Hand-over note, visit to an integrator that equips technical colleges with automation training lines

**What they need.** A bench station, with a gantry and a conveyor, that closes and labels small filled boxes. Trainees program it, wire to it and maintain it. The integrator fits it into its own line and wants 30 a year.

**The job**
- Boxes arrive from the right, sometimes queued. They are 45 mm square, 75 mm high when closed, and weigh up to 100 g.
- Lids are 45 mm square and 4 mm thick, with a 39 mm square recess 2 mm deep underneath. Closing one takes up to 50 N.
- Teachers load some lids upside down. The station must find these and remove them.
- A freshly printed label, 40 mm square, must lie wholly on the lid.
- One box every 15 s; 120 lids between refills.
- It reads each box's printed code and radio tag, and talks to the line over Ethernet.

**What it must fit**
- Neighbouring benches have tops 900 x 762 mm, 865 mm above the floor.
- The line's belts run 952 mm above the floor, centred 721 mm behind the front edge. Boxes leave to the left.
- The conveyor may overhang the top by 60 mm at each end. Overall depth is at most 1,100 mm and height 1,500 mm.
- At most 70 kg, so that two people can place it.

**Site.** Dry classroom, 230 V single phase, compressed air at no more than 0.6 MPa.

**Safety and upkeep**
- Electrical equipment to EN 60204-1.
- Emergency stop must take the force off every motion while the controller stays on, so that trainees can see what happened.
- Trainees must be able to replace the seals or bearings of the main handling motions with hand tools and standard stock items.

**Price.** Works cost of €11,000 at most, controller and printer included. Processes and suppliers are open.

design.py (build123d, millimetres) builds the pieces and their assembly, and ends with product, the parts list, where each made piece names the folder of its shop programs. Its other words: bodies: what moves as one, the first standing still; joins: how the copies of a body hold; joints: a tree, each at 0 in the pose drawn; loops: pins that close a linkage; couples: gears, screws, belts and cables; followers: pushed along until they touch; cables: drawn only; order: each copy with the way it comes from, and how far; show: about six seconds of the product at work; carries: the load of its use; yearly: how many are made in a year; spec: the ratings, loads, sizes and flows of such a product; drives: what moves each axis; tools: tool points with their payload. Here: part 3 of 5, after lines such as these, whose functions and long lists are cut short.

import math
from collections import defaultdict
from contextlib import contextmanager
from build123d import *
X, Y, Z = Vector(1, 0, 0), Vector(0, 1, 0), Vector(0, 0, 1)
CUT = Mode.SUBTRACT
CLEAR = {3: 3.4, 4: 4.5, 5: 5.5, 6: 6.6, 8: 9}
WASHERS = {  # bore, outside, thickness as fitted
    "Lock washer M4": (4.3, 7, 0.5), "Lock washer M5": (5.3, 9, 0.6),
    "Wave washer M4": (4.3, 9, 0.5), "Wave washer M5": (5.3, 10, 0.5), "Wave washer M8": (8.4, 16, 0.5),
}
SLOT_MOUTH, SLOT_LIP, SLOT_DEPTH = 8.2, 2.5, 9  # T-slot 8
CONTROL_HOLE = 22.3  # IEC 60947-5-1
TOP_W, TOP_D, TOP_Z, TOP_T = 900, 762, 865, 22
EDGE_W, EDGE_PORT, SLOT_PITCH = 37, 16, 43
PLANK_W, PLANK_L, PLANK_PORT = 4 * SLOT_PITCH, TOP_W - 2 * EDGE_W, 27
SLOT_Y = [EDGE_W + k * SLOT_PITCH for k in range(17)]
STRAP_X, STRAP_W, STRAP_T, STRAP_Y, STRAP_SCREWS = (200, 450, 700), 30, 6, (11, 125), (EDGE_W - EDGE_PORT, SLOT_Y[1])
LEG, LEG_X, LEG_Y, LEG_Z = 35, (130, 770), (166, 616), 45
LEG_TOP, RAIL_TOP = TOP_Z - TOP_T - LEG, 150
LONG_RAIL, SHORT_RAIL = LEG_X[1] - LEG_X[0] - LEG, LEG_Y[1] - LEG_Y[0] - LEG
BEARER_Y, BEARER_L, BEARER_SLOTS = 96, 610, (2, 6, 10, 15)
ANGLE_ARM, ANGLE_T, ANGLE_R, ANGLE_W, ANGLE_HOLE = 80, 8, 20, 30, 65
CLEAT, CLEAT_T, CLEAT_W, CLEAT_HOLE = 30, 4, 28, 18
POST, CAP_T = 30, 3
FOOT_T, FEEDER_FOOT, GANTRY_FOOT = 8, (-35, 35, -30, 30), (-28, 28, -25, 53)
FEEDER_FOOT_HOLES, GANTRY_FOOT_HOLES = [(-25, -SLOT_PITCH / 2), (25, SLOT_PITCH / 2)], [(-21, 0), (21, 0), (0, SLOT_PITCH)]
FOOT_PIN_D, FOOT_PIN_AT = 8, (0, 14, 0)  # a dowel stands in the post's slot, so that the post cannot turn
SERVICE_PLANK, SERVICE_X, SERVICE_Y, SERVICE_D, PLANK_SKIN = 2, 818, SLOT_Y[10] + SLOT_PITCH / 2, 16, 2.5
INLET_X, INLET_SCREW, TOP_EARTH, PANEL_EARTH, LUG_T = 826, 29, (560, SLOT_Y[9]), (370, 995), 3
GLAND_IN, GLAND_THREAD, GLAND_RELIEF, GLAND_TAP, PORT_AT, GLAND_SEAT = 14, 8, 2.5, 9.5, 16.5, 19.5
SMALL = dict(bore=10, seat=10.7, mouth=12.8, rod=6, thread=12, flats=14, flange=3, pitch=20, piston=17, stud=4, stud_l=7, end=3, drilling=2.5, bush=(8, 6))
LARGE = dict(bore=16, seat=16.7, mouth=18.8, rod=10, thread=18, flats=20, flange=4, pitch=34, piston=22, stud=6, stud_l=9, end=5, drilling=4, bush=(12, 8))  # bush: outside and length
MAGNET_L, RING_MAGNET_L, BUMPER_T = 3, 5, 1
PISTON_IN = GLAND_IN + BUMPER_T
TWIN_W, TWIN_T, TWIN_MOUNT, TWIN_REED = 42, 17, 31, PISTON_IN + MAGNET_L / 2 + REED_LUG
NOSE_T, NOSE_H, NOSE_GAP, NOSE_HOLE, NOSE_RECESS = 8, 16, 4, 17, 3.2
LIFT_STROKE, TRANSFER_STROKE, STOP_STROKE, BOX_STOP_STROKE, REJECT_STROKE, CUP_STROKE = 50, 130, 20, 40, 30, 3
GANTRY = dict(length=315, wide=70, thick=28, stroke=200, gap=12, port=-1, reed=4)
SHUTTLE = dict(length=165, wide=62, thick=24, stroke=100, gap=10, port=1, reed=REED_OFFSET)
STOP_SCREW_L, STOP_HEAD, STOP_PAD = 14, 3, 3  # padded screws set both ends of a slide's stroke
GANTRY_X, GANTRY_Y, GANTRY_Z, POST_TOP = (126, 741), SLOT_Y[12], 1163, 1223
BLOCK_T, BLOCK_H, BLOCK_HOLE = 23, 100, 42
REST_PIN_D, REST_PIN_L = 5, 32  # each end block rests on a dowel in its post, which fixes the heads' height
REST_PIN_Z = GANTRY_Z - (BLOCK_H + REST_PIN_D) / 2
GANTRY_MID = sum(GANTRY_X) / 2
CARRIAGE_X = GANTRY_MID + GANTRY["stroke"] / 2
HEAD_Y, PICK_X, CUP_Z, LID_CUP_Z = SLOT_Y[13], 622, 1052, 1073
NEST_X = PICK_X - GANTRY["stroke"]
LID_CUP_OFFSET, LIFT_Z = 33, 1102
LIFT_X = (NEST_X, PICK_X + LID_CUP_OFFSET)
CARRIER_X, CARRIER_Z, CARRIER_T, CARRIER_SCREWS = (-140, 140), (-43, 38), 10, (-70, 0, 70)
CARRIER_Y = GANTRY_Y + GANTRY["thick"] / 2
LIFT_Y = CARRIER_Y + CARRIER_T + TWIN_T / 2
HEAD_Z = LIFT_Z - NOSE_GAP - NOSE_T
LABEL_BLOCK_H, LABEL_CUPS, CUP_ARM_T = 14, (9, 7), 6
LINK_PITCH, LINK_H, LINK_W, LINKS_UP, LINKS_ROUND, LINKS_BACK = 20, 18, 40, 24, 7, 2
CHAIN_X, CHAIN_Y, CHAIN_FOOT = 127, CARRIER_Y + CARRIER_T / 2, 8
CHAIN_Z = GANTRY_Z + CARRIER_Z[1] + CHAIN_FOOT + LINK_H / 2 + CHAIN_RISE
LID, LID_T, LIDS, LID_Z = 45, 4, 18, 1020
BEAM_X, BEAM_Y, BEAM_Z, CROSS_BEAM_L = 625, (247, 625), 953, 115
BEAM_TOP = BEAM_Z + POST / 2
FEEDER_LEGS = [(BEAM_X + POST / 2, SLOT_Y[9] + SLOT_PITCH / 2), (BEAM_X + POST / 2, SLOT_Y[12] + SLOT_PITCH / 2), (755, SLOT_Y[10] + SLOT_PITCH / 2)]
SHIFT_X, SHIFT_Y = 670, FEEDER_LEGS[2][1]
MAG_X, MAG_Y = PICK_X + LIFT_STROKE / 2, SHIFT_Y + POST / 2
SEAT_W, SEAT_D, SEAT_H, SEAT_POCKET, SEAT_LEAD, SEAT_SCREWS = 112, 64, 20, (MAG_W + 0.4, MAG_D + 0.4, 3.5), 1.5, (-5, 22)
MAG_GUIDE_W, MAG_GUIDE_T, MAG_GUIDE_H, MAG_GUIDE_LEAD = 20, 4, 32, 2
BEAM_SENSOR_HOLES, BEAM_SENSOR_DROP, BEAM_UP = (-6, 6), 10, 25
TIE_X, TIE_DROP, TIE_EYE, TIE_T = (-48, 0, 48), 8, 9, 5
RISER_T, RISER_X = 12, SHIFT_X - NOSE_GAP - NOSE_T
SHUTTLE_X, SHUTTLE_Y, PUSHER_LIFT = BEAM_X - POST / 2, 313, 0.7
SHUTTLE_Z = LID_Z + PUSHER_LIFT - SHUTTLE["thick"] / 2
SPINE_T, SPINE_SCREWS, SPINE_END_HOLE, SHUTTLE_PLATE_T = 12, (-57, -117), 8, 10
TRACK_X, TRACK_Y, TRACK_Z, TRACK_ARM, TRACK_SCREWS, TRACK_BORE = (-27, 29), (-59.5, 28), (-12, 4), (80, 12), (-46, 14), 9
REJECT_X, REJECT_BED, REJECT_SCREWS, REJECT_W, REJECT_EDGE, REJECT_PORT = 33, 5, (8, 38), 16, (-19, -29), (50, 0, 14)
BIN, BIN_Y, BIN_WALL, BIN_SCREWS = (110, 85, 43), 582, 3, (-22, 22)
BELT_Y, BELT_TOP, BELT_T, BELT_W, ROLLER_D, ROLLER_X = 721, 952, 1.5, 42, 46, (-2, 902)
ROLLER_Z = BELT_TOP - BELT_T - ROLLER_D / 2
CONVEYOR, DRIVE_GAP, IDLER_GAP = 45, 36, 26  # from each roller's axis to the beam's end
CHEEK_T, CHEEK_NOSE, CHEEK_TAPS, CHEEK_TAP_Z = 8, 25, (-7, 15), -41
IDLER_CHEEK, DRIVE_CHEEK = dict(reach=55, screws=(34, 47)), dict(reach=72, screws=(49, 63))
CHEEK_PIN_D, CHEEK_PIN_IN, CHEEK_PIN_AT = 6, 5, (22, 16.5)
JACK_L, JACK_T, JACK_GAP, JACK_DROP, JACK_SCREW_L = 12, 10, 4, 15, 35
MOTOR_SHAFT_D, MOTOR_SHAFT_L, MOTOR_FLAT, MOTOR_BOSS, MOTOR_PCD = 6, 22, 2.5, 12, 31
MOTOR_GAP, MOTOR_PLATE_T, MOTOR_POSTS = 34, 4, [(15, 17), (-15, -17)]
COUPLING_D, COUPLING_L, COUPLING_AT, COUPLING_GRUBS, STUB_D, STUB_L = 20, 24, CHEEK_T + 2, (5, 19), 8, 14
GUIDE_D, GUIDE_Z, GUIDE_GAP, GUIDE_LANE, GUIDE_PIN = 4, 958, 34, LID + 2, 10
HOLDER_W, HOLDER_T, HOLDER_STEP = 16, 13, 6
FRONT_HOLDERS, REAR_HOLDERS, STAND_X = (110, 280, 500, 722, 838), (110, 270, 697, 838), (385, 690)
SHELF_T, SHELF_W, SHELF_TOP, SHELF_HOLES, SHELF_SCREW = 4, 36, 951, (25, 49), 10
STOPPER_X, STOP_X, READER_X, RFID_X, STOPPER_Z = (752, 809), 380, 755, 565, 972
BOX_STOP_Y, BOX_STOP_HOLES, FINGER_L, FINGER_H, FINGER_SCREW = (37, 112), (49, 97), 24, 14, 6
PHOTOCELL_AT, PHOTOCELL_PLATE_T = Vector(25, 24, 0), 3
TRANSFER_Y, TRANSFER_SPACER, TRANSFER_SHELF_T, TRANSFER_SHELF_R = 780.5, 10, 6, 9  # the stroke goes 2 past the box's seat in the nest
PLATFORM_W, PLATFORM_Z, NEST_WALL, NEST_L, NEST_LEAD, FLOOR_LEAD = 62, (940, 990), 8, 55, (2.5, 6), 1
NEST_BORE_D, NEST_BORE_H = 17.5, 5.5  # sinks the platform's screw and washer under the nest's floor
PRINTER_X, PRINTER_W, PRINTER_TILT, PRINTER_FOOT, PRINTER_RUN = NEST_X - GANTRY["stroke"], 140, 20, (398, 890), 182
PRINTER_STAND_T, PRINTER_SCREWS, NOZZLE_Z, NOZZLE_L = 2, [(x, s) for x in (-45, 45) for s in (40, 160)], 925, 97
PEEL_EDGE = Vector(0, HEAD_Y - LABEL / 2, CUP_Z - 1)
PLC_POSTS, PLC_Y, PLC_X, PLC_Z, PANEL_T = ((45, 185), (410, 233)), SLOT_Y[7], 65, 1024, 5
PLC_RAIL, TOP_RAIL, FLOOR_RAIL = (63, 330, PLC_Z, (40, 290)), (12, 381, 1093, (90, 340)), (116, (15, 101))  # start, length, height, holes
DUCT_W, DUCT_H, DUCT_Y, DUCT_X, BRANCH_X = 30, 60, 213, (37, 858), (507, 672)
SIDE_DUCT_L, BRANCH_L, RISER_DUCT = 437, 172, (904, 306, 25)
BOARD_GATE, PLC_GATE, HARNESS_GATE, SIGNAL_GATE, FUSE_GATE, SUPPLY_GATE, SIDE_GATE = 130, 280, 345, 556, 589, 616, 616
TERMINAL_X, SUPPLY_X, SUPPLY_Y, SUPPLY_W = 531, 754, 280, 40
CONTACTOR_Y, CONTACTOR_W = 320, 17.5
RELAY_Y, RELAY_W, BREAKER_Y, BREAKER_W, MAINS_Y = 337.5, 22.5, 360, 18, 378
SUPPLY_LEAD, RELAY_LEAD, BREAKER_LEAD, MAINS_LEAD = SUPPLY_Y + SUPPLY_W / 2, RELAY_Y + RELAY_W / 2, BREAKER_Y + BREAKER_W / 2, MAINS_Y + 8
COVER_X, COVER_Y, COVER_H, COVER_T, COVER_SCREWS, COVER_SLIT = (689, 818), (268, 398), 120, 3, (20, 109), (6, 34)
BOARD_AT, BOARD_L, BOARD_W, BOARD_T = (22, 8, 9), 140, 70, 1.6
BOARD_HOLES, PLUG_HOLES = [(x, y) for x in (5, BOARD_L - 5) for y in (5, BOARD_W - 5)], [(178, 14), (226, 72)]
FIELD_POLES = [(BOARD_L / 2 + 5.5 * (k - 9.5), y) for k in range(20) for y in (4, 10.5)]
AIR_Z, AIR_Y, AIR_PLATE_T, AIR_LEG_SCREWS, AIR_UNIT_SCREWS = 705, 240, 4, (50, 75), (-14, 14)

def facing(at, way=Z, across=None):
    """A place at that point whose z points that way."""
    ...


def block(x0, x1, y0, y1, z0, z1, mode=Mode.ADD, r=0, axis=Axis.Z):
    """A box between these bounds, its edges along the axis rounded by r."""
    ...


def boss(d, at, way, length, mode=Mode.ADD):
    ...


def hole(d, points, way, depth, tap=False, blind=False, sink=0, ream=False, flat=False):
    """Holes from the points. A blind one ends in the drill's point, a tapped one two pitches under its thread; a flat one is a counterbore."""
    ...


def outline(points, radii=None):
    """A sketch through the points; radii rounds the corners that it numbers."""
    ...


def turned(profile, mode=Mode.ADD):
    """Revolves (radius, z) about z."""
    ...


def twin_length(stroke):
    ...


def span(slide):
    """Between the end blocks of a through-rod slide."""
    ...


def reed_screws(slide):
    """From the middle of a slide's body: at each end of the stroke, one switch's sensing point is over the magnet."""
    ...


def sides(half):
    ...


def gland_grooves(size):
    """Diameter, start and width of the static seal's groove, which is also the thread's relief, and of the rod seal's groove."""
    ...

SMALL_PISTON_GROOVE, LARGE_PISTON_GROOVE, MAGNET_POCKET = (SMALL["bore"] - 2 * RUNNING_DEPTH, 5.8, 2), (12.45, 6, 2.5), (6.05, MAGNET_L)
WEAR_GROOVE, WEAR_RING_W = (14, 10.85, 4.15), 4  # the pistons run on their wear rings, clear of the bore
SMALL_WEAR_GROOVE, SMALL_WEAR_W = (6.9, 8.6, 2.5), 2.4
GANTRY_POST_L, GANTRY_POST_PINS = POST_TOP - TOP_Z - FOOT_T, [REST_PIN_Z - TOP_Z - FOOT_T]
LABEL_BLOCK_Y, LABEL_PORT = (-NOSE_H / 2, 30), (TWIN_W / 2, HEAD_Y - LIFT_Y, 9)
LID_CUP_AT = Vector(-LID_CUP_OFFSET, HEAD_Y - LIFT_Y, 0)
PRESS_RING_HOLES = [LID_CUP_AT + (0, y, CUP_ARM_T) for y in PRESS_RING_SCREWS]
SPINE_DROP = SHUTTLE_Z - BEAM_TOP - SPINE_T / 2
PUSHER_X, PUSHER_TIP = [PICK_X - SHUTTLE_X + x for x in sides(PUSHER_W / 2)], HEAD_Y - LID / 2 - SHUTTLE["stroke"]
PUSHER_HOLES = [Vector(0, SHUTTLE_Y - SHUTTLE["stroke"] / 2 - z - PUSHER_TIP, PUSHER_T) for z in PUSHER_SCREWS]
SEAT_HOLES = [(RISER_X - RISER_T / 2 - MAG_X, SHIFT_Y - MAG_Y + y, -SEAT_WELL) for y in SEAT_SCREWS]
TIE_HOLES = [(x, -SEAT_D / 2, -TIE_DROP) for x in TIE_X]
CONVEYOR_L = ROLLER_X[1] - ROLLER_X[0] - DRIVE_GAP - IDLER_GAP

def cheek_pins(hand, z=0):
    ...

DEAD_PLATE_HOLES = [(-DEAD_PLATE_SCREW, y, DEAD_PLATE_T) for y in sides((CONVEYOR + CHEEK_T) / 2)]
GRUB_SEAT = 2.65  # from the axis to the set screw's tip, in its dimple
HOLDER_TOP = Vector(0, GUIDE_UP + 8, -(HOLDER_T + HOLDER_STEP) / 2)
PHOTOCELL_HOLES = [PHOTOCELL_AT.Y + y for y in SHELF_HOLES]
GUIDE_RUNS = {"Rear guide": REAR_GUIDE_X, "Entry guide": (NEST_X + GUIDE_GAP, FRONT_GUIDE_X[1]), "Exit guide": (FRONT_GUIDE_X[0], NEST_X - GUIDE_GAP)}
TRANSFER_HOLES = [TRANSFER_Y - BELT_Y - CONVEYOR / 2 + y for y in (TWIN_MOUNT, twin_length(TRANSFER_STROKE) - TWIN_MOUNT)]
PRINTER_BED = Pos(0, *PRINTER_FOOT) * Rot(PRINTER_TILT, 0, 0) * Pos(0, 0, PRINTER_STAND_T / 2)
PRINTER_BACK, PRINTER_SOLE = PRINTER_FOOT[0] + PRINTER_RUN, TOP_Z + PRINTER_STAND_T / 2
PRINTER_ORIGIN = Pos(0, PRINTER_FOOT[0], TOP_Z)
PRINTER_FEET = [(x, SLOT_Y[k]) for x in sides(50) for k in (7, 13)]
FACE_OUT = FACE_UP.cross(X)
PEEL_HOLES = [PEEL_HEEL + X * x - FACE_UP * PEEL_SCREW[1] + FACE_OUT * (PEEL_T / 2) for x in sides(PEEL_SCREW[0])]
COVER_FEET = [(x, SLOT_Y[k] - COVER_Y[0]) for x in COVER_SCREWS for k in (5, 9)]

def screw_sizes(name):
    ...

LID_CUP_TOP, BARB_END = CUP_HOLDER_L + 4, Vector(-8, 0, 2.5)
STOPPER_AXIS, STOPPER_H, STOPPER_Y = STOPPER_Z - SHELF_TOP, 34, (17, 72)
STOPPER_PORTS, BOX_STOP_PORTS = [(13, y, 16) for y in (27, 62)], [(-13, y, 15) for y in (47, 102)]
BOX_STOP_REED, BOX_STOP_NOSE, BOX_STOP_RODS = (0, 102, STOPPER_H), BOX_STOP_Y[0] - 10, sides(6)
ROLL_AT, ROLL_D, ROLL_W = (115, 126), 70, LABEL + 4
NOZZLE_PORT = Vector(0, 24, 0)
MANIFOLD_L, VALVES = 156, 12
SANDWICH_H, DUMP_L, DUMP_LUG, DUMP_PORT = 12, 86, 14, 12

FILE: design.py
def make_dump_valve():
    """The air passes along x; it is let out by the silencer at the back."""
    with BuildPart() as valve:
        block(0, DUMP_L, -8, 8, 0, 4, r=2)
        block(DUMP_LUG, DUMP_L - DUMP_LUG, -17, 17, 0, 34, r=2)
        block(20, 50, -10, 10, 34, 56, r=2)  # the solenoid
        boss(12, (58, 17, 14), Y, 22)
        hole(CLEAR[5], [(x, 0, 0) for x in (DUMP_LUG / 2, DUMP_L - DUMP_LUG / 2)], Z, 4)
        for x, way in ((DUMP_LUG, X), (DUMP_L - DUMP_LUG, -X)):
            hole(6, [(x, 0, DUMP_PORT)], way, 10)  # push-in ports
    return valve.part


def make_footed(wide, deep, high):
    """An ejector or a vacuum switch: a case with a lug for one screw."""
    with BuildPart() as unit:
        block(*sides(wide / 2), 8, 8 + deep, 0, high, r=1.5)
        block(-6, 6, -7, 9, 0, 4)
        hole(CLEAR[5], [(0, 0, 0)], Z, 4)
        boss(8, (0, 8 + deep / 2, high), Z, 8)
    return unit.part


AIR_LINE_X, GAUGE_OUT, HAND_VALVE_AT = 32, 16, (32, -84, -6)
GAUGE_AT, GAUGE_WAY = Vector(43, 0, 7), Vector(0.7, -0.55, 0.45).normalized()


def make_air_unit():
    """Hand valve and filter regulator on one air line along y; the plate's face is x = 0."""
    with BuildPart() as unit:
        block(0, 50, -21, 21, -20, 20, r=4)
        boss(30, (AIR_LINE_X, 0, 20), Z, 45)
        boss(22, (AIR_LINE_X, 0, -6), -Y, 66)
        with Locations(HAND_VALVE_AT):
            block(-18, 18, -20, 20, -22, 12, r=3)
            boss(13, (0, -20, 0), -Y, 16)  # G1/8 inlet with a push-in fitting for 6 tube
        boss(12, (AIR_LINE_X, 0, 0), Y, 36)
        boss(10, GAUGE_AT, GAUGE_WAY, GAUGE_OUT)
        hole(4, [(0, y, 0) for y in AIR_UNIT_SCREWS], X, 9, tap=True)
    return unit.part


def make_filter_bowl():
    with BuildPart() as bowl:
        turned([(0, -78), (5, -78), (5, -66), (12, -64), (17, -54), (17, -20), (0, -20)])
    return bowl.part


def make_shut_off_knob():
    with BuildPart() as knob:
        turned([(0, 12), (17, 12), (17, 24), (15, 30), (0, 30)])
        block(-17, 17, -4, 4, 24, 42, r=3)
    return knob.part


def make_gauge():
    with BuildPart() as gauge:
        turned([(0, 0), (5, 0), (5, 8), (19, 10), (22, 13), (22, 26), (19, 26), (19, 22), (0, 22)])
    return gauge.part


def make_dial():
    with BuildPart() as dial:
        boss(38, (0, 0, 22), Z, 1)
        block(-1, 1, -4, 15, 23, 24)
        with PolarLocations(16, 11, -45, 297), Locations((0, 0, 23)):
            Box(4, 0.6, 0.6, mode=CUT)
    return dial.part


LEGEND_T = 1


def make_control(head):
    """A 22 mm operator, whose barrel goes through the console from z = 0."""
    with BuildPart() as control:
        turned([(0, -14), (11, -14), (11, 0), (14.5, 0), (14.5, 2), (11.5, 2), *head])
    return control.part


def make_push_button():
    return make_control([(11.5, 11), (10.5, 12.5), (0, 13)])


def make_stop_button():
    return make_control([(11.5, 20), (19, 22), (20, 24), (20, 30), (17, 34), (9, 36), (0, 36.5)])


def make_selector():
    with BuildPart() as selector:
        add(make_control([(11.5, 12), (0, 12)]))
        block(-3, 3, -14, 14, 11, 25, r=2)
    return selector.part


def make_legend_plate():
    with BuildPart() as plate:
        block(-15, 15, -16, 32, 0, LEGEND_T, r=2)
        hole(CONTROL_HOLE, [(0, 0, 0)], Z, LEGEND_T)
    return plate.part


def make_contact_block():
    with BuildPart() as contacts:
        boss(29, (0, 0, 0), Z, 13)
        block(-14, 14, -14, 14, 13, 38, r=2)
        boss(22, (0, 0, 0), Z, 13, CUT)
    return contacts.part


def make_field_terminals():
    with BuildPart() as strip:
        block(12, BOARD_L - 12, 0, 14, 0, 18)
        block(14, BOARD_L - 14, 0, 3, 3, 10, CUT)
        hole(3.5, [(x, y, 18) for x, y in FIELD_POLES], -Z, 4)
    return strip.part


def make_harness_plug():
    with BuildPart() as plug:
        block(170, 234, 6, 80, BOARD_AT[2], BOARD_AT[2] + 6, r=5)
        extrude(Plane.YZ.offset(184) * outline([(12, 15), (74, 15), (70, 34), (52, 44), (34, 44), (16, 34)], {k: 6 for k in range(2, 6)}), 36)
        block(170, 184, 26, 60, 15, 28)
        hole(CLEAR[3], [(x, y, BOARD_AT[2]) for x, y in PLUG_HOLES], Z, 6)
    return plug.part


# ---------------------------------------------------------------- where each copy sits, in the order of assembly

PLACES, BODIES, JOINS, STEPS, GROUPS = defaultdict(list), defaultdict(list, frame=[]), [], [[]], []


def copy_of(piece, place, body="frame"):
    PLACES[piece].append(place)
    BODIES[body].append(f"{piece}-{len(PLACES[piece])}")
    return BODIES[body][-1]


def step(names, way, travel):
    STEPS[-1].append({"put": names, "from": [round(v, 4) for v in way], "travel": travel})
    return STEPS[-1][-1]


def put(piece, *places, body="frame", way=None, travel=60):
    """Copies of a piece, each brought in from that way, or else along its own z."""
    names, ways = [copy_of(piece, at, body) for at in places], defaultdict(list)
    for name, at in zip(names, places):
        ways[tuple(round(v, 4) for v in (at.z_axis.direction if way is None else way))].append(name)
    for direction, together in ways.items():
        step(together, direction, travel)
    return names


def also(piece, *places, body="frame"):
    """More parts of the bought unit that the last step brought."""
    names = [copy_of(piece, at, body) for at in places]
    STEPS[-1][-1]["put"] += names
    return names


def join(how, ones, other):
    JOINS.extend([one, other, how] for one in ones)


@contextmanager
def aside(name, way=Z, travel=500):
    """What is put inside is built as a group, which then comes from that way."""
    GROUPS.append(name)
    name = f"{name} {GROUPS.count(name)}"
    STEPS.append([])
    yield
    steps = STEPS.pop()
    STEPS[-1].append({"group": name, "steps": steps})
    step(["@" + name], way, travel)


def slotted(piece, place, length, way=Z, travel=500):
    """A profile with its slot nuts slid in from the end; gives the step that takes these."""
    with aside(piece.lower(), way, travel):
        put(piece, place)
        return step([], place.z_axis.direction, length + 20)


def screws(piece, on, points, way=Z, body="frame", nuts=None, grip=0, travel=None, washer=None):
    """Screws whose heads point that way, on the place given; with nuts, each goes into a slot nut under grip of work. A washer goes in on its screw."""
    places, (_, d, length) = [on * facing(p, way) for p in points], screw_sizes(piece)
    if nuts:
        nuts["put"] += [copy_of(f"Slot nut M{d}", facing((at * Pos(0, 0, -grip)).position, at.z_axis.direction, nuts["from"])) for at in places]
    if not washer:
        return put(piece, *places, body=body, travel=travel or length + 2)
    ring, names = f"{washer} M{d}", []
    for at in places:
        with aside("screw and washer", at.z_axis.direction, travel or length + 2):
            names += put(piece, at * Pos(0, 0, WASHERS[ring][2]), body=body)
            put(ring, at, body=body, way=-at.z_axis.direction, travel=length + 2)
    return names


def along(place, way):
    return (place * Pos(way)).position - place.position


def cleat(place, under, beside):
    put("Cleat", place, travel=20)
    screws("Button screw M5x12", place, [(0, CLEAT_HOLE, CLEAT_T)], nuts=under, grip=CLEAT_T)
    screws("Button screw M5x12", place, [(0, CLEAT_T, CLEAT_HOLE)], Y, nuts=beside, grip=CLEAT_T)


def post_on_top(piece, x, y, length, ways=(X, -X)):
    nuts = slotted(piece, Pos(x, y, TOP_Z), length)
    for way in ways:
        cleat(facing(Vector(x, y, TOP_Z) + way * (POST / 2), Z, way.cross(Z)), top_nuts, nuts)
    return nuts


def post_on_foot(piece, foot, holes, x, y, length=None):
    """Gives the step that takes the post's slot nuts, if it has a length for them."""
    at = Pos(x, y, TOP_Z)
    with aside(piece.lower(), Z, 500):
        put(piece, at * Pos(0, 0, FOOT_T))
        nuts = length and step([], Z, length + 20)
        with aside("foot plate", -Z, 40):
            plate = put(foot, at)
            join("press", put("Foot dowel", at * Pos(FOOT_PIN_AT), travel=20), plate[0])
        screws("Countersunk screw M8x25", at, [(0, 0, 0)], -Z)
    screws("Button screw M5x16", at, [(*p, FOOT_T) for p in holes], nuts=top_nuts, grip=FOOT_T)
    return nuts


def end_cap(piece, place, profile):
    """Its pins are barbed, and are drawn plain"""
    join("press", put(piece, place, travel=10), profile)

def gland(piece, size, place, body, travel):
    _, (_, wiper, wiper_w) = gland_grooves(size)
    with aside("gland", -place.z_axis.direction, travel):
        nut = put(piece, place, body=body)
        put(f"Gland seal {size['bore']}", place * Pos(0, 0, GLAND_RELIEF / 2), body=body, travel=16)
        if piece != "End plug":
            put(f"Rod seal {size['rod']}", place * Pos(0, 0, wiper + wiper_w / 2), body=body, travel=14)
            bush = put(f"Bush {size['rod']}", place * Pos(0, 0, -size["flange"]), body=body, way=-place.z_axis.direction, travel=10)
            join("press", bush, nut[0])
        if size is SMALL:
            join("glue", put("Bumper", place * Pos(0, 0, GLAND_IN), body=body, travel=4), nut[0])


def twin_rod_cylinder(at, stroke, fixed, moving, reeds, tubes=-Y):
    """at: the middle of the face that the rods come out of; tubes: the way its elbows point. Gives the body and a piston."""
    length, short = twin_length(stroke), stroke == LIFT_STROKE
    barrel = put("Short cylinder body" if short else "Transfer cylinder body", at * Pos(0, 0, -length), body=fixed)
    for x in sides(SMALL["pitch"] / 2):
        seat = at * Pos(x, 0, PISTON_IN - length)
        with aside("piston", -at.z_axis.direction, length + 10):
            piston = put("Small piston", seat, body=moving)
            put("Piston seal 10", seat * Pos(0, 0, SMALL_PISTON_GROOVE[1] + SMALL_PISTON_GROOVE[2] / 2), body=moving, travel=12)
            put("Small wear ring", seat * Pos(0, 0, SMALL_WEAR_GROOVE[1] + (SMALL_WEAR_GROOVE[2] - SMALL_WEAR_W) / 2), body=moving, travel=12)
            join("glue", put("Piston magnet", seat, body=moving, way=-at.z_axis.direction, travel=5), piston[0])
            rod = put("Short piston rod" if short else "Transfer piston rod", seat * Pos(0, 0, SMALL["piston"]), body=moving, travel=10)
            join("glue", rod, piston[0])  # thread locker
        gland("Small gland", SMALL, at * facing((x, 0, 0), -Z, X), fixed, 25)
        gland("End plug", SMALL, at * Pos(x, 0, -length), fixed, 20)
    put("Rod plate", at * Pos(0, 0, NOSE_GAP), body=moving)
    screws("Cap screw M3x12", at, [(x, 0, NOSE_GAP + NOSE_T - NOSE_RECESS) for x in sides(SMALL["pitch"] / 2)], body=moving)
    put("Flow regulator", *[at * facing((TWIN_W / 2, 0, z), X, tubes) for z in (-PORT_AT, PORT_AT - length)], body=fixed, travel=6)
    reed_switches([at * facing((0, TWIN_T / 2, z), Y, Z) for z in (TWIN_REED - length, TWIN_REED - length + stroke)[:reeds]], fixed)
    return [barrel[0], piston[0]]


def twin_mounts(at, stroke):
    return at, [(0, TWIN_T / 2, z) for z in (-TWIN_MOUNT, TWIN_MOUNT - twin_length(stroke))], Y


def reed_switches(places, body):
    for place in places:
        put("Reed switch", place, body=body, travel=10)
        screws("Cap screw M3x8", place, [(0, 0, 3)], body=body)


def through_rod_slide(at, slide, name, end_piece, end_t, end_screw, moving):
    """at: the middle between the end blocks. The rods stand still; the body travels on its glands, between two padded stop screws."""
    length, middle, out = slide["length"], at * Pos(0, 0, slide["stroke"] / 2), at.z_axis.direction
    barrel = put(f"{name} cylinder body", middle * Pos(0, 0, -length / 2), body=moving)
    for x in sides(LARGE["pitch"] / 2):
        seat = at * Pos(x, 0, -LARGE["piston"] / 2)
        with aside("piston", -out, 2 * span(slide)):
            piston = put("Large piston", seat)
            put("Piston seal 16", seat * Pos(0, 0, LARGE_PISTON_GROOVE[1] + LARGE_PISTON_GROOVE[2] / 2), travel=16)
            put("Wear ring", seat * Pos(0, 0, WEAR_GROOVE[1] + (WEAR_GROOVE[2] - WEAR_RING_W) / 2), travel=14)
            join("glue", put("Ring magnet", seat * Pos(0, 0, LARGE["piston"] - RING_MAGNET_L), travel=7), piston[0])
            rods = put(f"{name} piston rod", seat * Pos(0, 0, LARGE["piston"]), seat * Rot(0, 180, 0), travel=12)
            join("glue", rods, piston[0])  # thread locker, which also seals the thread through the piston
        gland("Large gland", LARGE, middle * facing((x, 0, length / 2), -Z, X), moving, 40)
        gland("Large gland", LARGE, middle * Pos(x, 0, -length / 2), moving, slide["stroke"] + 40)
    for end in slide_ends(at, slide):
        face = end * Rot(0, 180, 0)
        head = face * Pos(0, 0, slide["gap"] - STOP_HEAD - STOP_PAD)
        with aside("slide end", end.z_axis.direction, 10):
            put(end_piece, end)
            with aside("stop screw", face.z_axis.direction, STOP_SCREW_L):
                screw = put("Stop screw", head)
                join("glue", also("Stop pad", head * Pos(0, 0, STOP_HEAD)), screw[0])  # bonded as sold
                put("Thin nut M5", face, way=end.z_axis.direction, travel=STOP_SCREW_L)
        screws(end_screw, end, [(x, 0, end_t) for x in sides(LARGE["pitch"] / 2)])
    return [piston[0], barrel[0]]


def slide_ends(at, slide):
    return [at * Rot(0, turn, 0) * Pos(0, 0, span(slide) / 2) for turn in (0, 180)]


def slide_fittings(at, slide, moving):
    middle, port = at * Pos(0, 0, slide["stroke"] / 2), slide["port"]
    put("Flow regulator", *[middle * facing((port * slide["wide"] / 2, 0, z), X * port,
        -Y if port > 0 else Z * -z) for z in sides(slide["length"] / 2 - PORT_AT)], body=moving, travel=6)
    reed_switches([middle * facing(at, X * -port, -Z) for at in reed_screws(slide)], moving)


# Bench
CORNERS = [(x, y, X * (1 if x == LEG_X[0] else -1), Y * (1 if y == LEG_Y[0] else -1)) for x in LEG_X for y in LEG_Y]
leg_nuts, rail_nuts = {}, {}
for x, y, _, _ in CORNERS:
    leg_nuts[x, y] = slotted("Leg", Pos(x, y, LEG_Z), LEG_TOP)
    with aside("foot", -Z, 30):
        put("Foot", Pos(x, y, 0))
        also("Foot stud", Pos(x, y, 0))
        put("Nut M10", Pos(x, y, LEG_Z - 8.4), travel=40)
for level, up in ((RAIL_TOP, 1), (LEG_TOP, -1)):
    z = level - up * LEG / 2
    for x in LEG_X:
        if up > 0:
            rail_nuts[x] = slotted("Short rail", facing((x, LEG_Y[0] + LEG / 2, z), Y, -X), SHORT_RAIL, Z, 700)
        else:
            rail_nuts[x] = slotted("Bearer", facing((x, BEARER_Y, z), Y, -X), BEARER_L, Z, 50)
    for y in LEG_Y:
        rail_nuts[y] = slotted("Long rail", facing((LEG_X[0] + LEG / 2, y, z), X, Y), LONG_RAIL, Z, 750)
    for x, y, *inward in CORNERS:
        for way, rail in zip(inward, (y, x)):
            at = facing(Vector(x, y, level) + way * (LEG / 2), Z * up, way.cross(Z * up))
            put("Corner angle", at, way=way + Z * up, travel=40)
            screws("Button screw M6x16", at, [(0, ANGLE_HOLE, ANGLE_T)], nuts=rail_nuts[rail], grip=ANGLE_T)
            screws("Button screw M6x16", at, [(0, ANGLE_T, ANGLE_HOLE)], Y, nuts=leg_nuts[x, y], grip=ANGLE_T)

TOP_MID, WORLD, plank_nuts = TOP_Z - TOP_T / 2, Location(), []
for k, slot in enumerate(BEARER_SLOTS):
    nuts = slotted("Service plank" if k == SERVICE_PLANK else "Plank", facing((EDGE_W, EDGE_W + k * PLANK_W, TOP_MID), X, Y), PLANK_L, Z, 50)
    plank_nuts.append(nuts)
    put("Washer M6", *[facing((x, SLOT_Y[slot], LEG_TOP + SLOT_DEPTH), -Z) for x in LEG_X], travel=20)
    for x, outward in zip(LEG_X, (-1, 1)):
        screw = screws("Cap screw M6x35", WORLD, [(x, SLOT_Y[slot], LEG_TOP + SLOT_DEPTH - 1.6)], -Z, nuts=nuts, grip=LEG - SLOT_DEPTH + 1.6)
        STEPS[-1][-1] = {"put": screw, "path": [[0, 0, -100], [outward * 200, 0, 0]]}
top_nuts = step([], X, TOP_W)
for x, way in ((EDGE_W, -X), (TOP_W - EDGE_W, X)):
    at = facing((x, EDGE_W, TOP_MID), Y, way)
    put("Side edge", at, way=way)
    screws("Cap screw M4x40", at, [(EDGE_W - SLOT_DEPTH, 0, k * PLANK_W + PLANK_PORT) for k in range(4)], X)
front_nuts = slotted("Long edge", facing((EDGE_W, EDGE_W, TOP_MID), X, -Y), PLANK_L, -Y, 50)
put("Long edge", facing((TOP_W - EDGE_W, TOP_D - EDGE_W, TOP_MID), -X, Y), way=Y)
for y, across, nuts in ((0, -X, plank_nuts[0]), (TOP_D, X, plank_nuts[-1])):
    for x in STRAP_X:
        at = facing((x, y, TOP_Z - TOP_T), -Z, across)
        put("Edge strap", at, travel=20)
        screws("Button screw M5x12", at, [(0, STRAP_SCREWS[1], STRAP_T)], nuts=nuts, grip=STRAP_T)
        screws("Button screw M5x16", at, [(0, STRAP_SCREWS[0], STRAP_T)])
for x, y, across in ((EDGE_W, EDGE_W, -X), (TOP_W - EDGE_W, EDGE_W, -Y), (TOP_W - EDGE_W, TOP_D - EDGE_W, X), (EDGE_W, TOP_D - EDGE_W, Y)):
    at = facing((x, y, TOP_MID), Z, across)
    put("Corner cap", at)
    screws("Cap screw M4x16", at, [(6, EDGE_PORT, 0)], X)
    screws("Cap screw M4x16", at, [(EDGE_PORT, 6, 0)], Y)
put("Grommet", *[facing((SERVICE_X, SERVICE_Y, TOP_MID + up * TOP_T / 2), Z * up) for up in (-1, 1)], travel=40)
INLET_AT = Pos(INLET_X, SLOT_Y[12], TOP_Z - TOP_T)
put("Mains inlet", INLET_AT, way=-Z)
screws("Button screw M5x12", INLET_AT, [(x, 0, -4) for x in sides(INLET_SCREW)], -Z, nuts=top_nuts, grip=4)


# Conveyor
def on_beam(x, out):
    """On the conveyor beam's slot, with z pointing out and y up."""
    return facing(Vector(x, BELT_Y, ROLLER_Z) + out * (CONVEYOR / 2), out, Z.cross(out))


def cheek(piece, hand, size, x, out):
    """A front cheek comes with both dowels pressed in; the rear one goes onto their free ends."""
    at = on_beam(x, out)
    if out == -Y:
        with aside("cheek", out, 60):
            plate = put(piece, at)
            join("press", put("Cheek dowel", *[at * facing(p, -Z) for p in cheek_pins(hand, CHEEK_PIN_IN)], travel=10), plate[0])
    else:
        put(piece, at, travel=40)
    screws("Countersunk screw M5x16", at, [(-hand * x, 0, CHEEK_T) for x in size["screws"]], nuts=belt_nuts, grip=CHEEK_T)
    if size is DRIVE_CHEEK:
        jack = at * Pos(-hand * (size["reach"] + JACK_GAP + JACK_L / 2), 0, 0)
        put("Jack block", jack, travel=20)
        screws("Button screw M5x16", jack, [(0, 0, JACK_T)], nuts=belt_nuts, grip=JACK_T)
        nut = jack * facing((-hand * JACK_L / 2, -JACK_DROP, JACK_T / 2), X * -hand, Y)
        with aside("jack", nut.z_axis.direction, JACK_L + JACK_GAP + 2):
            screws("Cap screw M4x35", nut, [(0, 0, JACK_SCREW_L - JACK_L - JACK_GAP)])
            put("Thin nut M4", nut, way=-nut.z_axis.direction, travel=JACK_L + JACK_GAP + 4)


def roller(piece, at):
    """Its bearings are pressed on by their inner rings, and then slide into the cheeks."""
    with aside("roller", Y, 70):
        shaft = put(piece, at, body=piece.lower())
        for out in (-Y, Y):
            put("Bearing outer ring", on_beam(at.position.X, out), travel=25)
            join("press", also("Bearing inner ring", on_beam(at.position.X, out), body=piece.lower()), shaft[0])


def belt_drive(at):
    """at: the motor cheek's place."""
    coupling, plate = at * Pos(0, 0, COUPLING_AT), at * Pos(0, 0, CHEEK_T + MOTOR_GAP)
    put("Coupling", coupling, body="drive roller", travel=20)
    screws("Set screw M4x8", coupling, [(0, GRUB_SEAT + 8, COUPLING_GRUBS[0])], Y, body="drive roller")
    put("Motor spacer", *[at * Pos(x, y, CHEEK_T) for x, y in MOTOR_POSTS], travel=20)
    with aside("motor", -Y, 30):
        put("Motor plate", plate)
        put("Belt motor", plate * Pos(0, 0, MOTOR_PLATE_T), travel=30)
        also("Motor shaft", plate * Pos(0, 0, MOTOR_PLATE_T), body="drive roller")
        screws("Cap screw M3x8", plate, [(x, 0, 0) for x in sides(MOTOR_PCD / 2)], -Z)
    screws("Cap screw M4x45", plate, [(x, y, MOTOR_PLATE_T) for x, y in MOTOR_POSTS])
    screws("Set screw M4x8", coupling, [(0, MOTOR_FLAT + 8, COUPLING_GRUBS[1])], Y, body="drive roller")


@contextmanager
def shelf(piece, x, out, t=SHELF_T):
    """A bracket on the beam's side; what is put inside stands on it, at the place given."""
    at = on_beam(x, out) * Rot(0, 0, 180) * Rot(90, 0, 0)
    with aside("shelf", out, 60):
        put(piece, at)
        yield at * Pos(0, 0, SHELF_TOP - ROLLER_Z)
    screws("Button screw M5x12", at, [(x, t, 0) for x in sides(SHELF_SCREW)], Y, nuts=belt_nuts, grip=t)


def shelf_screws(at, holes=SHELF_HOLES, t=SHELF_T):
    screws("Button screw M4x10", at, [(0, y, -t) for y in holes], -Z)


CYLINDERS = {}
TRANSFER_AT = facing((NEST_X, TRANSFER_Y, SHELF_TOP + TRANSFER_SPACER + TWIN_T / 2), -Y, X)
with aside("conveyor", Z, 200):
    put("Conveyor beam", facing((ROLLER_X[0] + DRIVE_GAP, BELT_Y, ROLLER_Z), X, Y))
    belt_nuts = step([], X, CONVEYOR_L + 20)
    cheek("Motor cheek", -1, DRIVE_CHEEK, ROLLER_X[0], -Y)
    cheek("Right cheek", 1, IDLER_CHEEK, ROLLER_X[1], -Y)
    DRIVE_AT, IDLER_AT = (facing((x, BELT_Y, ROLLER_Z), -Y, X) for x in ROLLER_X)
    roller("Drive roller", DRIVE_AT)
    roller("Idler roller", IDLER_AT)
    put("Belt", facing((sum(ROLLER_X) / 2, BELT_Y, ROLLER_Z), Y, X))
    cheek("Drive cheek", 1, DRIVE_CHEEK, ROLLER_X[0], Y)
    cheek("Left cheek", -1, IDLER_CHEEK, ROLLER_X[1], Y)
    belt_drive(on_beam(ROLLER_X[0], -Y))
    at = Pos(ROLLER_X[0], BELT_Y, ROLLER_Z + CONVEYOR / 2)
    put("Dead plate", at, travel=20)
    screws("Cap screw M3x8", at, DEAD_PLATE_HOLES)
    for x in STAND_X:
        with shelf("Conveyor stand", x, -Y):
            pass
    for x, body, drawn_out, regulators in zip(STOPPER_X, ("exit stopper", "entry stopper"), (STOP_STROKE, 0), ("Branch regulator", "Flow regulator")):
        with shelf("Sensor shelf", x, Y) as at:
            CYLINDERS[body] = put("Stopper cylinder", at) + also("Stopper rod", at * Pos(0, -drawn_out, 0), body=body)
            shelf_screws(at)
            put(regulators, *[at * facing(p, X, -Z) for p in STOPPER_PORTS], travel=6)
    with shelf("Stop shelf", STOP_X, Y) as at:
        CYLINDERS["box stop"] = put("Box stop cylinder", at) + also("Box stop rod", at, body="box stop")
        shelf_screws(at, BOX_STOP_HOLES)
        put("Flow regulator", *[at * facing(p, -X, -Z) for p in BOX_STOP_PORTS], travel=6)
        reed_switches([at * facing(BOX_STOP_REED, Z, Y)], "frame")
        finger = at * facing((0, BOX_STOP_NOSE, STOPPER_AXIS), -Y, X)
        put("Stop finger", finger, body="box stop", way=Z, travel=30)
        screws("Countersunk screw M3x30", finger, [(x, 0, FINGER_L) for x in sides(FINGER_SCREW)], body="box stop")
        plate = at * Pos(0, 0, STOPPER_H)
        with aside("photocell", Z, 30):
            put("Photocell plate", plate)
            put("Photocell", plate * Pos(PHOTOCELL_AT + Z * PHOTOCELL_PLATE_T))
            shelf_screws(PLACES["Photocell"][0], t=PHOTOCELL_PLATE_T)
        screws("Button screw M4x10", plate, [(0, y, PHOTOCELL_PLATE_T) for y in PHOTOCELL_HOLES])
    for piece, x, out in (("Code reader", READER_X, -Y), ("RFID head", RFID_X, Y)):
        with shelf("Sensor shelf", x, out) as at:
            put(piece, at)
            shelf_screws(at)
    with shelf("Transfer shelf", NEST_X, Y, TRANSFER_SHELF_T) as at:
        put("Cylinder spacer", *[at * Pos(0, y, 0) for y in TRANSFER_HOLES])
        with aside("transfer cylinder", Z, 40):
            CYLINDERS["transfer"] = twin_rod_cylinder(TRANSFER_AT, TRANSFER_STROKE, "frame", "transfer", 2)
            put("Box cup", TRANSFER_AT * Pos(0, 0, NOSE_GAP + NOSE_T), body="transfer", travel=6)
        screws("Cap screw M4x40", *twin_mounts(TRANSFER_AT, TRANSFER_STROKE))
        put("Lock nut M4", *[at * facing((0, y, -TRANSFER_SHELF_T), -Z) for y in TRANSFER_HOLES], travel=12)
    for name, out, places in (("Rear guide", Y, REAR_HOLDERS), ("Entry guide", -Y, FRONT_HOLDERS), ("Exit guide", -Y, FRONT_HOLDERS)):
        (start, end), line = GUIDE_RUNS[name], Vector(0, BELT_Y, GUIDE_Z) + out * ((GUIDE_LANE + GUIDE_D) / 2)
        places = [x for x in places if start < x < end]
        holders = [on_beam(x, out) * Rot(0, 180, 0) for x in places]
        for at in holders:
            put("Guide holder", at, way=Z)
            screws("Button screw M5x20", at, [(0, 0, -HOLDER_T)], -Z, nuts=belt_nuts, grip=HOLDER_T)
        with aside("guide", -out, 14):
            guide = put(name, facing(line + X * start, X))
            join("weld", put("Guide pin", *[facing(line + X * x + out * (GUIDE_D / 2), out) for x in places], travel=10), guide[0])
        for at in holders:
            screws("Set screw M3x6", at, [HOLDER_TOP], Y)
    at = on_beam(STOPPER_X[1], -Y) * Rot(0, 180, 0)
    put("Clamp anvil", at, way=-Y, travel=20)
    screws("Button screw M5x20", at, [(0, 0, -HOLDER_T)], -Z, nuts=belt_nuts, grip=HOLDER_T)
    at = facing((ROLLER_X[1], BELT_Y - CONVEYOR / 2 - CHEEK_T, ROLLER_Z + CHEEK_TAP_Z), Z, -X)
    put("Link plate", at, way=-Y)
    screws("Button screw M4x10", at, [(-x, SHELF_T, 0) for x in CHEEK_TAPS], Y)
screws("Button screw M5x12", WORLD, [(x + dx, SLOT_Y[15], TOP_Z + SHELF_T) for x in STAND_X for dx in sides(SHELF_SCREW)], nuts=top_nuts,
    grip=SHELF_T)

MANIFOLD_AT, DUMP_AT = (Pos(x, SLOT_Y[14], TOP_Z) for x in (215, 378))
EJECTOR_X, VACUUM_SWITCH_X, GANTRY_VALVE, SHUTTLE_VALVE, SHIFT_VALVE = (490, 510, 530), (565, 600, 635), 0, 6, 7
put("Valve manifold", MANIFOLD_AT, travel=120)
for k in range(VALVES):
    at = MANIFOLD_AT * Pos(20 + 10.5 * k, 0, 18)
    if k == SHUTTLE_VALVE:
        also("Sandwich regulator", at)
        at *= Pos(0, 0, SANDWICH_H)
    also("Double solenoid valve" if k in (GANTRY_VALVE, SHIFT_VALVE) else "Solenoid valve", at)
screws("Button screw M5x12", MANIFOLD_AT, [(x, 0, 4) for x in (6.5, MANIFOLD_L - 6.5)], nuts=top_nuts, grip=4)
put("Dump valve", DUMP_AT, way=(Z * 4 - Y).normalized(), travel=120)
screws("Button screw M5x12", DUMP_AT, [(x, 0, 4) for x in (DUMP_LUG / 2, DUMP_L - DUMP_LUG / 2)], nuts=top_nuts, grip=4)
post_on_top("Platform post", NEST_X, HEAD_Y, PLATFORM_Z[0] - TOP_Z)
put("Platform", Pos(NEST_X, HEAD_Y, BELT_TOP))
screws("Button screw M8x20", WORLD, [(NEST_X, HEAD_Y, BELT_TOP - NEST_BORE_H)], washer="Wave washer")
for piece, row in (("Ejector", EJECTOR_X), ("Vacuum switch", VACUUM_SWITCH_X)):
    put(piece, *[Pos(x, SLOT_Y[14], TOP_Z) for x in row], way=(Z * 4 - Y).normalized(), travel=120)
    screws("Button screw M5x12", WORLD, [(x, SLOT_Y[14], TOP_Z + 4) for x in row], nuts=top_nuts, grip=4)

# Ducts, terminals and supply
DUCT_FRONT, DUCT_REAR = DUCT_Y - DUCT_W / 2, DUCT_Y + DUCT_W / 2
FRONT_DUCT_HOLES = [(SLOT_Y[4] - DUCT_Y, z) for z in (60, 410, 760)]
SIDE_DUCT_HOLES, BRANCH_HOLES = ([(0, SLOT_Y[k] - start) for k in slots] for slots, start in (((6, 13), DUCT_FRONT), ((5, 8), DUCT_REAR)))
POST_DUCT_HOLES, SIDE_DUCT_X = [(0, 40), (0, 200)], DUCT_X[1] - DUCT_W / 2
FRONT_GATES = [(side, BOARD_GATE - DUCT_X[0], 92) for side in (-1, 1)] + [(1, SIGNAL_GATE - DUCT_X[0], 52)]
FRONT_GATES += [(1, x - DUCT_X[0], 24) for x in (PLC_GATE, HARNESS_GATE, FUSE_GATE, SUPPLY_GATE, *BRANCH_X)]
FRONT_GATES += [(-1, x - DUCT_X[0], 14) for x in (HARNESS_GATE, SIDE_DUCT_X)]
SIDE_GATES = [(1, y - DUCT_FRONT, 24) for y in (BREAKER_LEAD, SERVICE_Y - 24, SIDE_GATE)]
BRANCH_GATES = [(side, y - DUCT_REAR, 14) for side, y in ((-1, SUPPLY_LEAD), (-1, RELAY_LEAD), (-1, MAINS_LEAD), (1, MAINS_LEAD))]


def duct(name, at, holes, high, nuts):
    base = put(name, at, way=along(at, Y))
    screws("Button screw M5x10", at, [(x, 2, z) for x, z in holes], Y, nuts=nuts, grip=2, washer="Wave washer")
    join("snap", put(name + " lid", at * Pos(0, high, 0), way=along(at, Y), travel=10), base[0])


def floor_rail(at):
    put("Short DIN rail", at)
    screws("Button screw M5x8", at, [(x, 0, 1) for x in FLOOR_RAIL[1]], nuts=top_nuts, grip=1, washer="Lock washer")


duct("Front duct", facing((DUCT_X[0], DUCT_Y, TOP_Z), X, Y), FRONT_DUCT_HOLES, DUCT_H, top_nuts)
duct("Side duct", facing((SIDE_DUCT_X, DUCT_FRONT, TOP_Z), Y, -X), SIDE_DUCT_HOLES, DUCT_H, top_nuts)
for x in BRANCH_X:
    duct("Branch duct", facing((x, DUCT_REAR, TOP_Z), Y, -X), BRANCH_HOLES, DUCT_H, top_nuts)
floor_rail(Pos(TERMINAL_X, SLOT_Y[6], TOP_Z))
TERMINALS, x = {"Signal terminals": 8, "Fuse terminals": 3, "Supply terminals": 8}, TERMINAL_X + 1
for piece, count in TERMINALS.items():
    join("snap", put(piece, Pos(x, SLOT_Y[6], TOP_Z)), "Short DIN rail-1")
    x += 6 * count
floor_rail(facing((SUPPLY_X, SLOT_Y[6] - FLOOR_RAIL[1][0], TOP_Z), Z, Y))
for piece, y in (("Power supply", SUPPLY_Y), ("Contactor", CONTACTOR_Y), ("Safety relay", RELAY_Y), ("Circuit breaker", BREAKER_Y),
        ("Mains terminals", MAINS_Y)):
    join("snap", put(piece, facing((SUPPLY_X, y, TOP_Z), Z, Y)), "Short DIN rail-2")
CORD_CLAMP_AT = facing((COVER_X[1] - 16, SLOT_Y[8], TOP_Z), Z, -Y)
put("Cord clamp", CORD_CLAMP_AT)
screws("Button screw M5x12", CORD_CLAMP_AT, [(0, 0, 4)], nuts=top_nuts, grip=4)
at = Pos(COVER_X[0], COVER_Y[0], TOP_Z)
with aside("supply cover", Z, 130):
    cover = put("Supply cover", at)
    for x, way in ((COVER_X[0], -X), (COVER_X[1] - COVER_T, X)):
        join("glue", put("Cover end", facing((x, COVER_Y[0], TOP_Z), X, Y), way=way, travel=10), cover[0])
screws("Button screw M5x10", at, [(x, y, COVER_T) for x, y in COVER_FEET], nuts=top_nuts, grip=COVER_T, washer="Wave washer")
SOCKET_AT = Pos(402, SLOT_Y[10], TOP_Z)
put("Socket box", SOCKET_AT)
screws("Button screw M5x12", SOCKET_AT, [(0, y, 4) for y in sides(SLOT_PITCH)], nuts=top_nuts, grip=4)
join("press", put("Mains plug", SOCKET_AT * Pos(0, -8, 23), travel=20), "Socket box-1")  # the socket's springs hold its pins
EARTH_AT = [Pos(*TOP_EARTH, TOP_Z)]
put("Earth lug", EARTH_AT[0])
screws("Button screw M5x10", EARTH_AT[0], [(0, 0, LUG_T)], nuts=top_nuts, grip=LUG_T)

# Gantry posts
GANTRY_AT = facing((GANTRY_MID, GANTRY_Y, GANTRY_Z), X, Z)
post_nuts = [post_on_foot(side + " gantry post", "Gantry foot", GANTRY_FOOT_HOLES, x, GANTRY_Y, GANTRY_POST_L) for side,
    x in zip(("Left", "Right"), GANTRY_X)]
for side, x, inward in zip(("Left", "Right"), GANTRY_X, (X, -X)):
    at = facing(Vector(x, GANTRY_Y, REST_PIN_Z) + inward * (SLOT_DEPTH - POST / 2), inward)
    join("press", put("Rest dowel", at, travel=REST_PIN_L), side + " gantry post-1")

# Lid feeder
for x, y in FEEDER_LEGS:
    post_on_foot("Feeder leg", "Foot plate", FEEDER_FOOT_HOLES, x, y)
beam_nuts = slotted("Feeder beam", facing((BEAM_X, BEAM_Y[0], BEAM_Z), Y, -X), BEAM_Y[1] - BEAM_Y[0], Z, 60)
cross_nuts = slotted("Cross beam", facing((BEAM_X + POST, MAG_Y, BEAM_Z), X, Y), CROSS_BEAM_L, Z, 60)
screws("Countersunk screw M8x45", WORLD, [(x, y, BEAM_TOP) for x, y in FEEDER_LEGS])
cleat(facing((BEAM_X + POST, MAG_Y - POST, BEAM_Z), X, Z), beam_nuts, cross_nuts)
end_cap("Beam cap", facing((BEAM_X, BEAM_Y[0], BEAM_Z), -Y, X), "Feeder beam-1")
end_cap("Beam cap", facing((BEAM_X, BEAM_Y[1], BEAM_Z), Y, X), "Feeder beam-1")
end_cap("Beam cap", facing((BEAM_X + POST + CROSS_BEAM_L, MAG_Y, BEAM_Z), X, Y), "Cross beam-1")
at = Pos(BEAM_X - POST, BIN_Y, BEAM_Z)
put("Reject bin", at)
for y in BIN_SCREWS:
    screws("Button screw M5x10", at, [(-BIN_WALL, y, 0)], -X, nuts=beam_nuts, grip=BIN_WALL, washer="Wave washer")
    STEPS[-1][-1] = {"put": STEPS[-1][-1]["put"], "path": [[-14, 0, 0], [0, 0, 80]]}
at = Pos(PICK_X, HEAD_Y, LID_Z)
put("Track spacer", *[Pos(SHUTTLE_X, HEAD_Y + y, BEAM_TOP) for y in TRACK_SCREWS], travel=20)
with aside("lid track", Y, 130):
    put("Lid track", at)
    CYLINDERS["reject"] = put("Reject cylinder", at * Pos(REJECT_X, 0, -REJECT_BED)) + also("Reject rod", at * Pos(REJECT_X, 0, -REJECT_BED),
        body="reject")
    screws("Cap screw M3x10", at, [(REJECT_X + x, 0, TRACK_Z[0]) for x in REJECT_SCREWS], -Z)
    put("Meter-in regulator", at * Pos(REJECT_X, 0, -REJECT_BED) * facing(REJECT_PORT, Z, Y), travel=6)
screws("Cap screw M5x50", at, [(SHUTTLE_X - PICK_X, y, -TRACK_BORE) for y in TRACK_SCREWS], nuts=beam_nuts, grip=LID_Z - TRACK_BORE - BEAM_TOP)
SHUTTLE_AT = facing((SHUTTLE_X, SHUTTLE_Y, SHUTTLE_Z), -Y, X)
with aside("shuttle", Z, 100):
    CYLINDERS["shuttle"] = through_rod_slide(SHUTTLE_AT, SHUTTLE, "Shuttle", "Shuttle end plate", SHUTTLE_PLATE_T, "Countersunk screw M5x16",
        "shuttle")
    put("Shuttle spine", SHUTTLE_AT * Pos(0, -SPINE_DROP, 0), way=-Z)
    for end in slide_ends(SHUTTLE_AT, SHUTTLE):
        screws("Countersunk screw M4x20", end, [(x, -SPINE_DROP, SHUTTLE_PLATE_T) for x in sides(SPINE_END_HOLE)])
    slide_fittings(SHUTTLE_AT, SHUTTLE, "shuttle")
screws("Cap screw M5x20", SHUTTLE_AT, [(0, SPINE_T / 2 - SPINE_DROP, z) for z in SPINE_SCREWS], Y, nuts=beam_nuts, grip=SPINE_T)
SHIFT_AT, SEAT_AT = facing((SHIFT_X, SHIFT_Y, BEAM_TOP + TWIN_T / 2), -X, -Y), Pos(MAG_X, MAG_Y, LID_Z)
with aside("shift cylinder", Z, 100):
    CYLINDERS["shift"] = twin_rod_cylinder(SHIFT_AT, LIFT_STROKE, "frame", "magazine", 1)
    at = SHIFT_AT * Pos(0, 0, NOSE_GAP + NOSE_T)
    put("Seat riser", at, body="magazine")
    screws("Cap screw M3x20", at, [(x, 0, RISER_T) for x in sides(NOSE_HOLE)], body="magazine")
screws("Cap screw M4x25", *twin_mounts(SHIFT_AT, LIFT_STROKE), nuts=cross_nuts, grip=TWIN_T)
with aside("seat", Z, 60):
    put("Magazine seat", SEAT_AT, body="magazine")
    for out in (-X, X):
        at = SEAT_AT * facing(out * (SEAT_W / 2 + MAG_GUIDE_T) - Z * BEAM_SENSOR_DROP, out, Z.cross(out))
        put("Magazine guide", at * Rot(0, 180, 0), body="magazine", way=out, travel=20)
        put("Through-beam sensor", at, body="magazine")
        screws("Cap screw M3x20", at, [(x, 0, 11) for x in BEAM_SENSOR_HOLES], body="magazine")
    for point in TIE_HOLES:
        at = SEAT_AT * facing(point, -Y, X)
        put("Tie mount", at, body="magazine", travel=10)
        screws("Countersunk screw M3x10", at, [(0, 0, TIE_T)], body="magazine")
screws("Countersunk screw M4x12", SEAT_AT, SEAT_HOLES, body="magazine")
at = Pos(SHUTTLE_X, PUSHER_TIP, LID_Z + PUSHER_LIFT)
put("Pusher", at, body="shuttle")
screws("Button screw M4x12", at, PUSHER_HOLES, body="shuttle", washer="Wave washer")

# Printer
at = Pos(PRINTER_X, 0, 0)
CORD_AT = at * PRINTER_BED * facing((PRINTER_W / 2, 80, 42), X)
with aside("printer", Z, 260):
    put("Printer stand", at * PRINTER_ORIGIN)
    put("Label printer", at * PRINTER_BED)
    also("Cord strain relief", CORD_AT)
    screws("Button screw M4x10", at * PRINTER_BED, [(x, s, -PRINTER_STAND_T) for x, s in PRINTER_SCREWS], -Z)
    put("Peel plate", at * Pos(PEEL_EDGE), way=FACE_OUT, travel=20)
    screws("Button screw M4x8", at * Pos(PEEL_EDGE), PEEL_HOLES, FACE_OUT)
    jet = at * Pos(0, PRINTER_BACK + PRINTER_STAND_T / 2, NOZZLE_Z)
    put("Air jet", jet, way=Y)
    put("Nut M5", at * facing((0, PRINTER_BACK - PRINTER_STAND_T / 2, NOZZLE_Z), -Y), travel=10)
    put("Meter-in regulator", jet * facing(NOZZLE_PORT, Y, -X), travel=6)
screws("Button screw M5x10", at, [(x, y, TOP_Z + PRINTER_STAND_T) for x, y in PRINTER_FEET], nuts=top_nuts, grip=PRINTER_STAND_T, travel=400,
    washer="Lock washer")

join("rests", put("Label roll", at * PRINTER_BED * facing((-ROLL_W / 2, *ROLL_AT), X), way=along(PRINTER_BED, Z), travel=80), "Label printer-1")

# Gantry slide and heads
with aside("gantry slide", Z, 200):
    CYLINDERS["gantry"] = through_rod_slide(GANTRY_AT, GANTRY, "Gantry", "End block", BLOCK_T, "Countersunk screw M5x30", "carriage")
for end, nuts in zip(slide_ends(GANTRY_AT, GANTRY), post_nuts[::-1]):
    screws("Cap screw M5x30", end, [(x, 0, 0) for x in sides(BLOCK_HOLE)], -Z, nuts=nuts, grip=BLOCK_T)
slide_fittings(GANTRY_AT, GANTRY, "carriage")
at = facing((CARRIAGE_X, CARRIER_Y + CARRIER_T, GANTRY_Z), -Y, X)
put("Carriage plate", at, body="carriage", way=Y)
screws("Cap screw M5x20", at, [(x, 0, 0) for x in CARRIER_SCREWS], -Z, body="carriage")
for x, head in zip(LIFT_X, ("label lift", "lid lift")):
    at = facing((x, LIFT_Y, LIFT_Z), -Z, -X)
    with aside(head, Y, 100):
        CYLINDERS[head] = twin_rod_cylinder(at, LIFT_STROKE, "carriage", head, 1, Y - Z)
        if head == "label lift":
            sole = Pos(x, LIFT_Y, HEAD_Z - LABEL_BLOCK_H)
            put("Label head", sole, body=head, way=-Z)
            screws("Cap screw M3x20", sole, [(dx, 0, 0) for dx in sides(NOSE_HOLE)], -Z, body=head)
            put("Label cup", *[sole * facing((dx, HEAD_Y - LIFT_Y + dy, 0), -Z) for dx in sides(LABEL_CUPS[0]) for dy in sides(LABEL_CUPS[1])],
                body=head, travel=6)
            plugs = screws("Set screw M5x5", sole, [(dx, LABEL_BLOCK_Y[1], 9) for dx in sides(LABEL_CUPS[0])], Y, body=head)
            join("glue", plugs, "Label head-1")  # thread sealant
            put("Tube fitting", sole * facing(LABEL_PORT, X), body=head, travel=6)
        else:
            sole = Pos(x, LIFT_Y, HEAD_Z - CUP_ARM_T)
            with aside("lid cup", -Z, 40):
                put("Lid cup arm", sole, body=head)
                cup = sole * Pos(LID_CUP_AT)
                put("Cup holder", cup, body=head, way=-Z, travel=40)
                also("Lid cup", cup, body="lid cup")
                put("Barb elbow", cup * Pos(0, 0, LID_CUP_TOP), body="lid cup", travel=6)
                put("Press ring", cup * Rot(180, 0, 0), body=head, travel=20)
                screws("Cap screw M3x12", sole, PRESS_RING_HOLES, body=head)
            screws("Cap screw M3x12", sole, [(dx, 0, 0) for dx in sides(NOSE_HOLE)], -Z, body=head)
    screws("Cap screw M4x25", *twin_mounts(at, LIFT_STROKE), body="carriage")
end_cap("Post cap", Pos(GANTRY_X[1], GANTRY_Y, POST_TOP), "Right gantry post-1")
at = facing((GANTRY_X[0], GANTRY_Y, POST_TOP), Z, -Y)
put("Chain stand", at)
screws("Button screw M8x16", at, [(0, 0, 3)])
duct("Post duct", facing((GANTRY_X[0] - POST / 2, GANTRY_Y, RISER_DUCT[0]), Z, Y), POST_DUCT_HOLES, RISER_DUCT[2], post_nuts[0])
ROLLER_VALVE_AT = Pos(GANTRY_X[0], GANTRY_Y + POST / 2, HEAD_Z - LABEL_BLOCK_H / 2)
put("Roller valve", ROLLER_VALVE_AT, way=Y)
also("Valve lever", ROLLER_VALVE_AT, body="jet lever")
screws("Button screw M5x12", ROLLER_VALVE_AT, [(0, 4, z) for z in sides(10)], Y, nuts=post_nuts[0], grip=4)

# Energy chain: its loop rolls on by one link for two pitches of the gantry's travel
LINKS, LINK_TURN, LINK_ROLLS = LINKS_UP + LINKS_ROUND - 1 + LINKS_BACK, 180 / LINKS_ROUND, GANTRY["stroke"] // (2 * LINK_PITCH)
FREE_LINKS, LINK_AT = range(LINKS_UP - LINK_ROLLS, LINKS - 1), [Pos(CHAIN_X, CHAIN_Y, CHAIN_Z)]


def link_turn(k, rolled=0):
    return LINK_TURN * (LINKS_UP <= k + rolled < LINKS_UP + LINKS_ROUND)


for k in range(1, LINKS):
    LINK_AT.append(LINK_AT[-1] * Pos(LINK_PITCH, 0, 0) * Rot(0, link_turn(k), 0))
link = put("Chain fixed end", LINK_AT[0])[0]
screws("Button screw M4x20", LINK_AT[0], [(LINK_PITCH / 2, 0, 1.5 - LINK_H / 2)])
STEPS[-1].append({"put": [copy_of("Lock nut M4", LINK_AT[0] * facing((LINK_PITCH / 2, 0, -LINK_H / 2 - CHAIN_FOOT - 3), -Z))],
    "path": [[0, 0, -12], [0, 80, 0]]})
put("Chain moving end", LINK_AT[-1], body="carriage", way=Z)
screws("Button screw M4x20", LINK_AT[-1], [(LINK_PITCH / 2, 0, LINK_H / 2 - 1.5)], -Z, body="carriage")
for k in range(1, LINKS - 1):
    last, link = link, copy_of("Chain link", LINK_AT[k], f"link {k}" if k in FREE_LINKS else "frame")
    STEPS[-1].append({"put": [link], "in_place": "opened"})  # it snaps over the last link's pins, its cheeks springing open
    if k not in FREE_LINKS:
        join("linked", [link], last)

# Controller
PANEL_AT = facing((0, PLC_Y + POST / 2 + PANEL_T, PLC_Z), -Y, X)
for k, (piece, (x, length), ways) in enumerate(zip(("Short controller post", "Tall controller post"), PLC_POSTS, ((X,), (X, -X)))):
    post_nuts.append(post_on_top(piece, x, PLC_Y, length, ways))
    end_cap("Post cap", Pos(x, PLC_Y, TOP_Z + length), piece + "-1")
put("Controller panel", PANEL_AT, way=Z, travel=150)
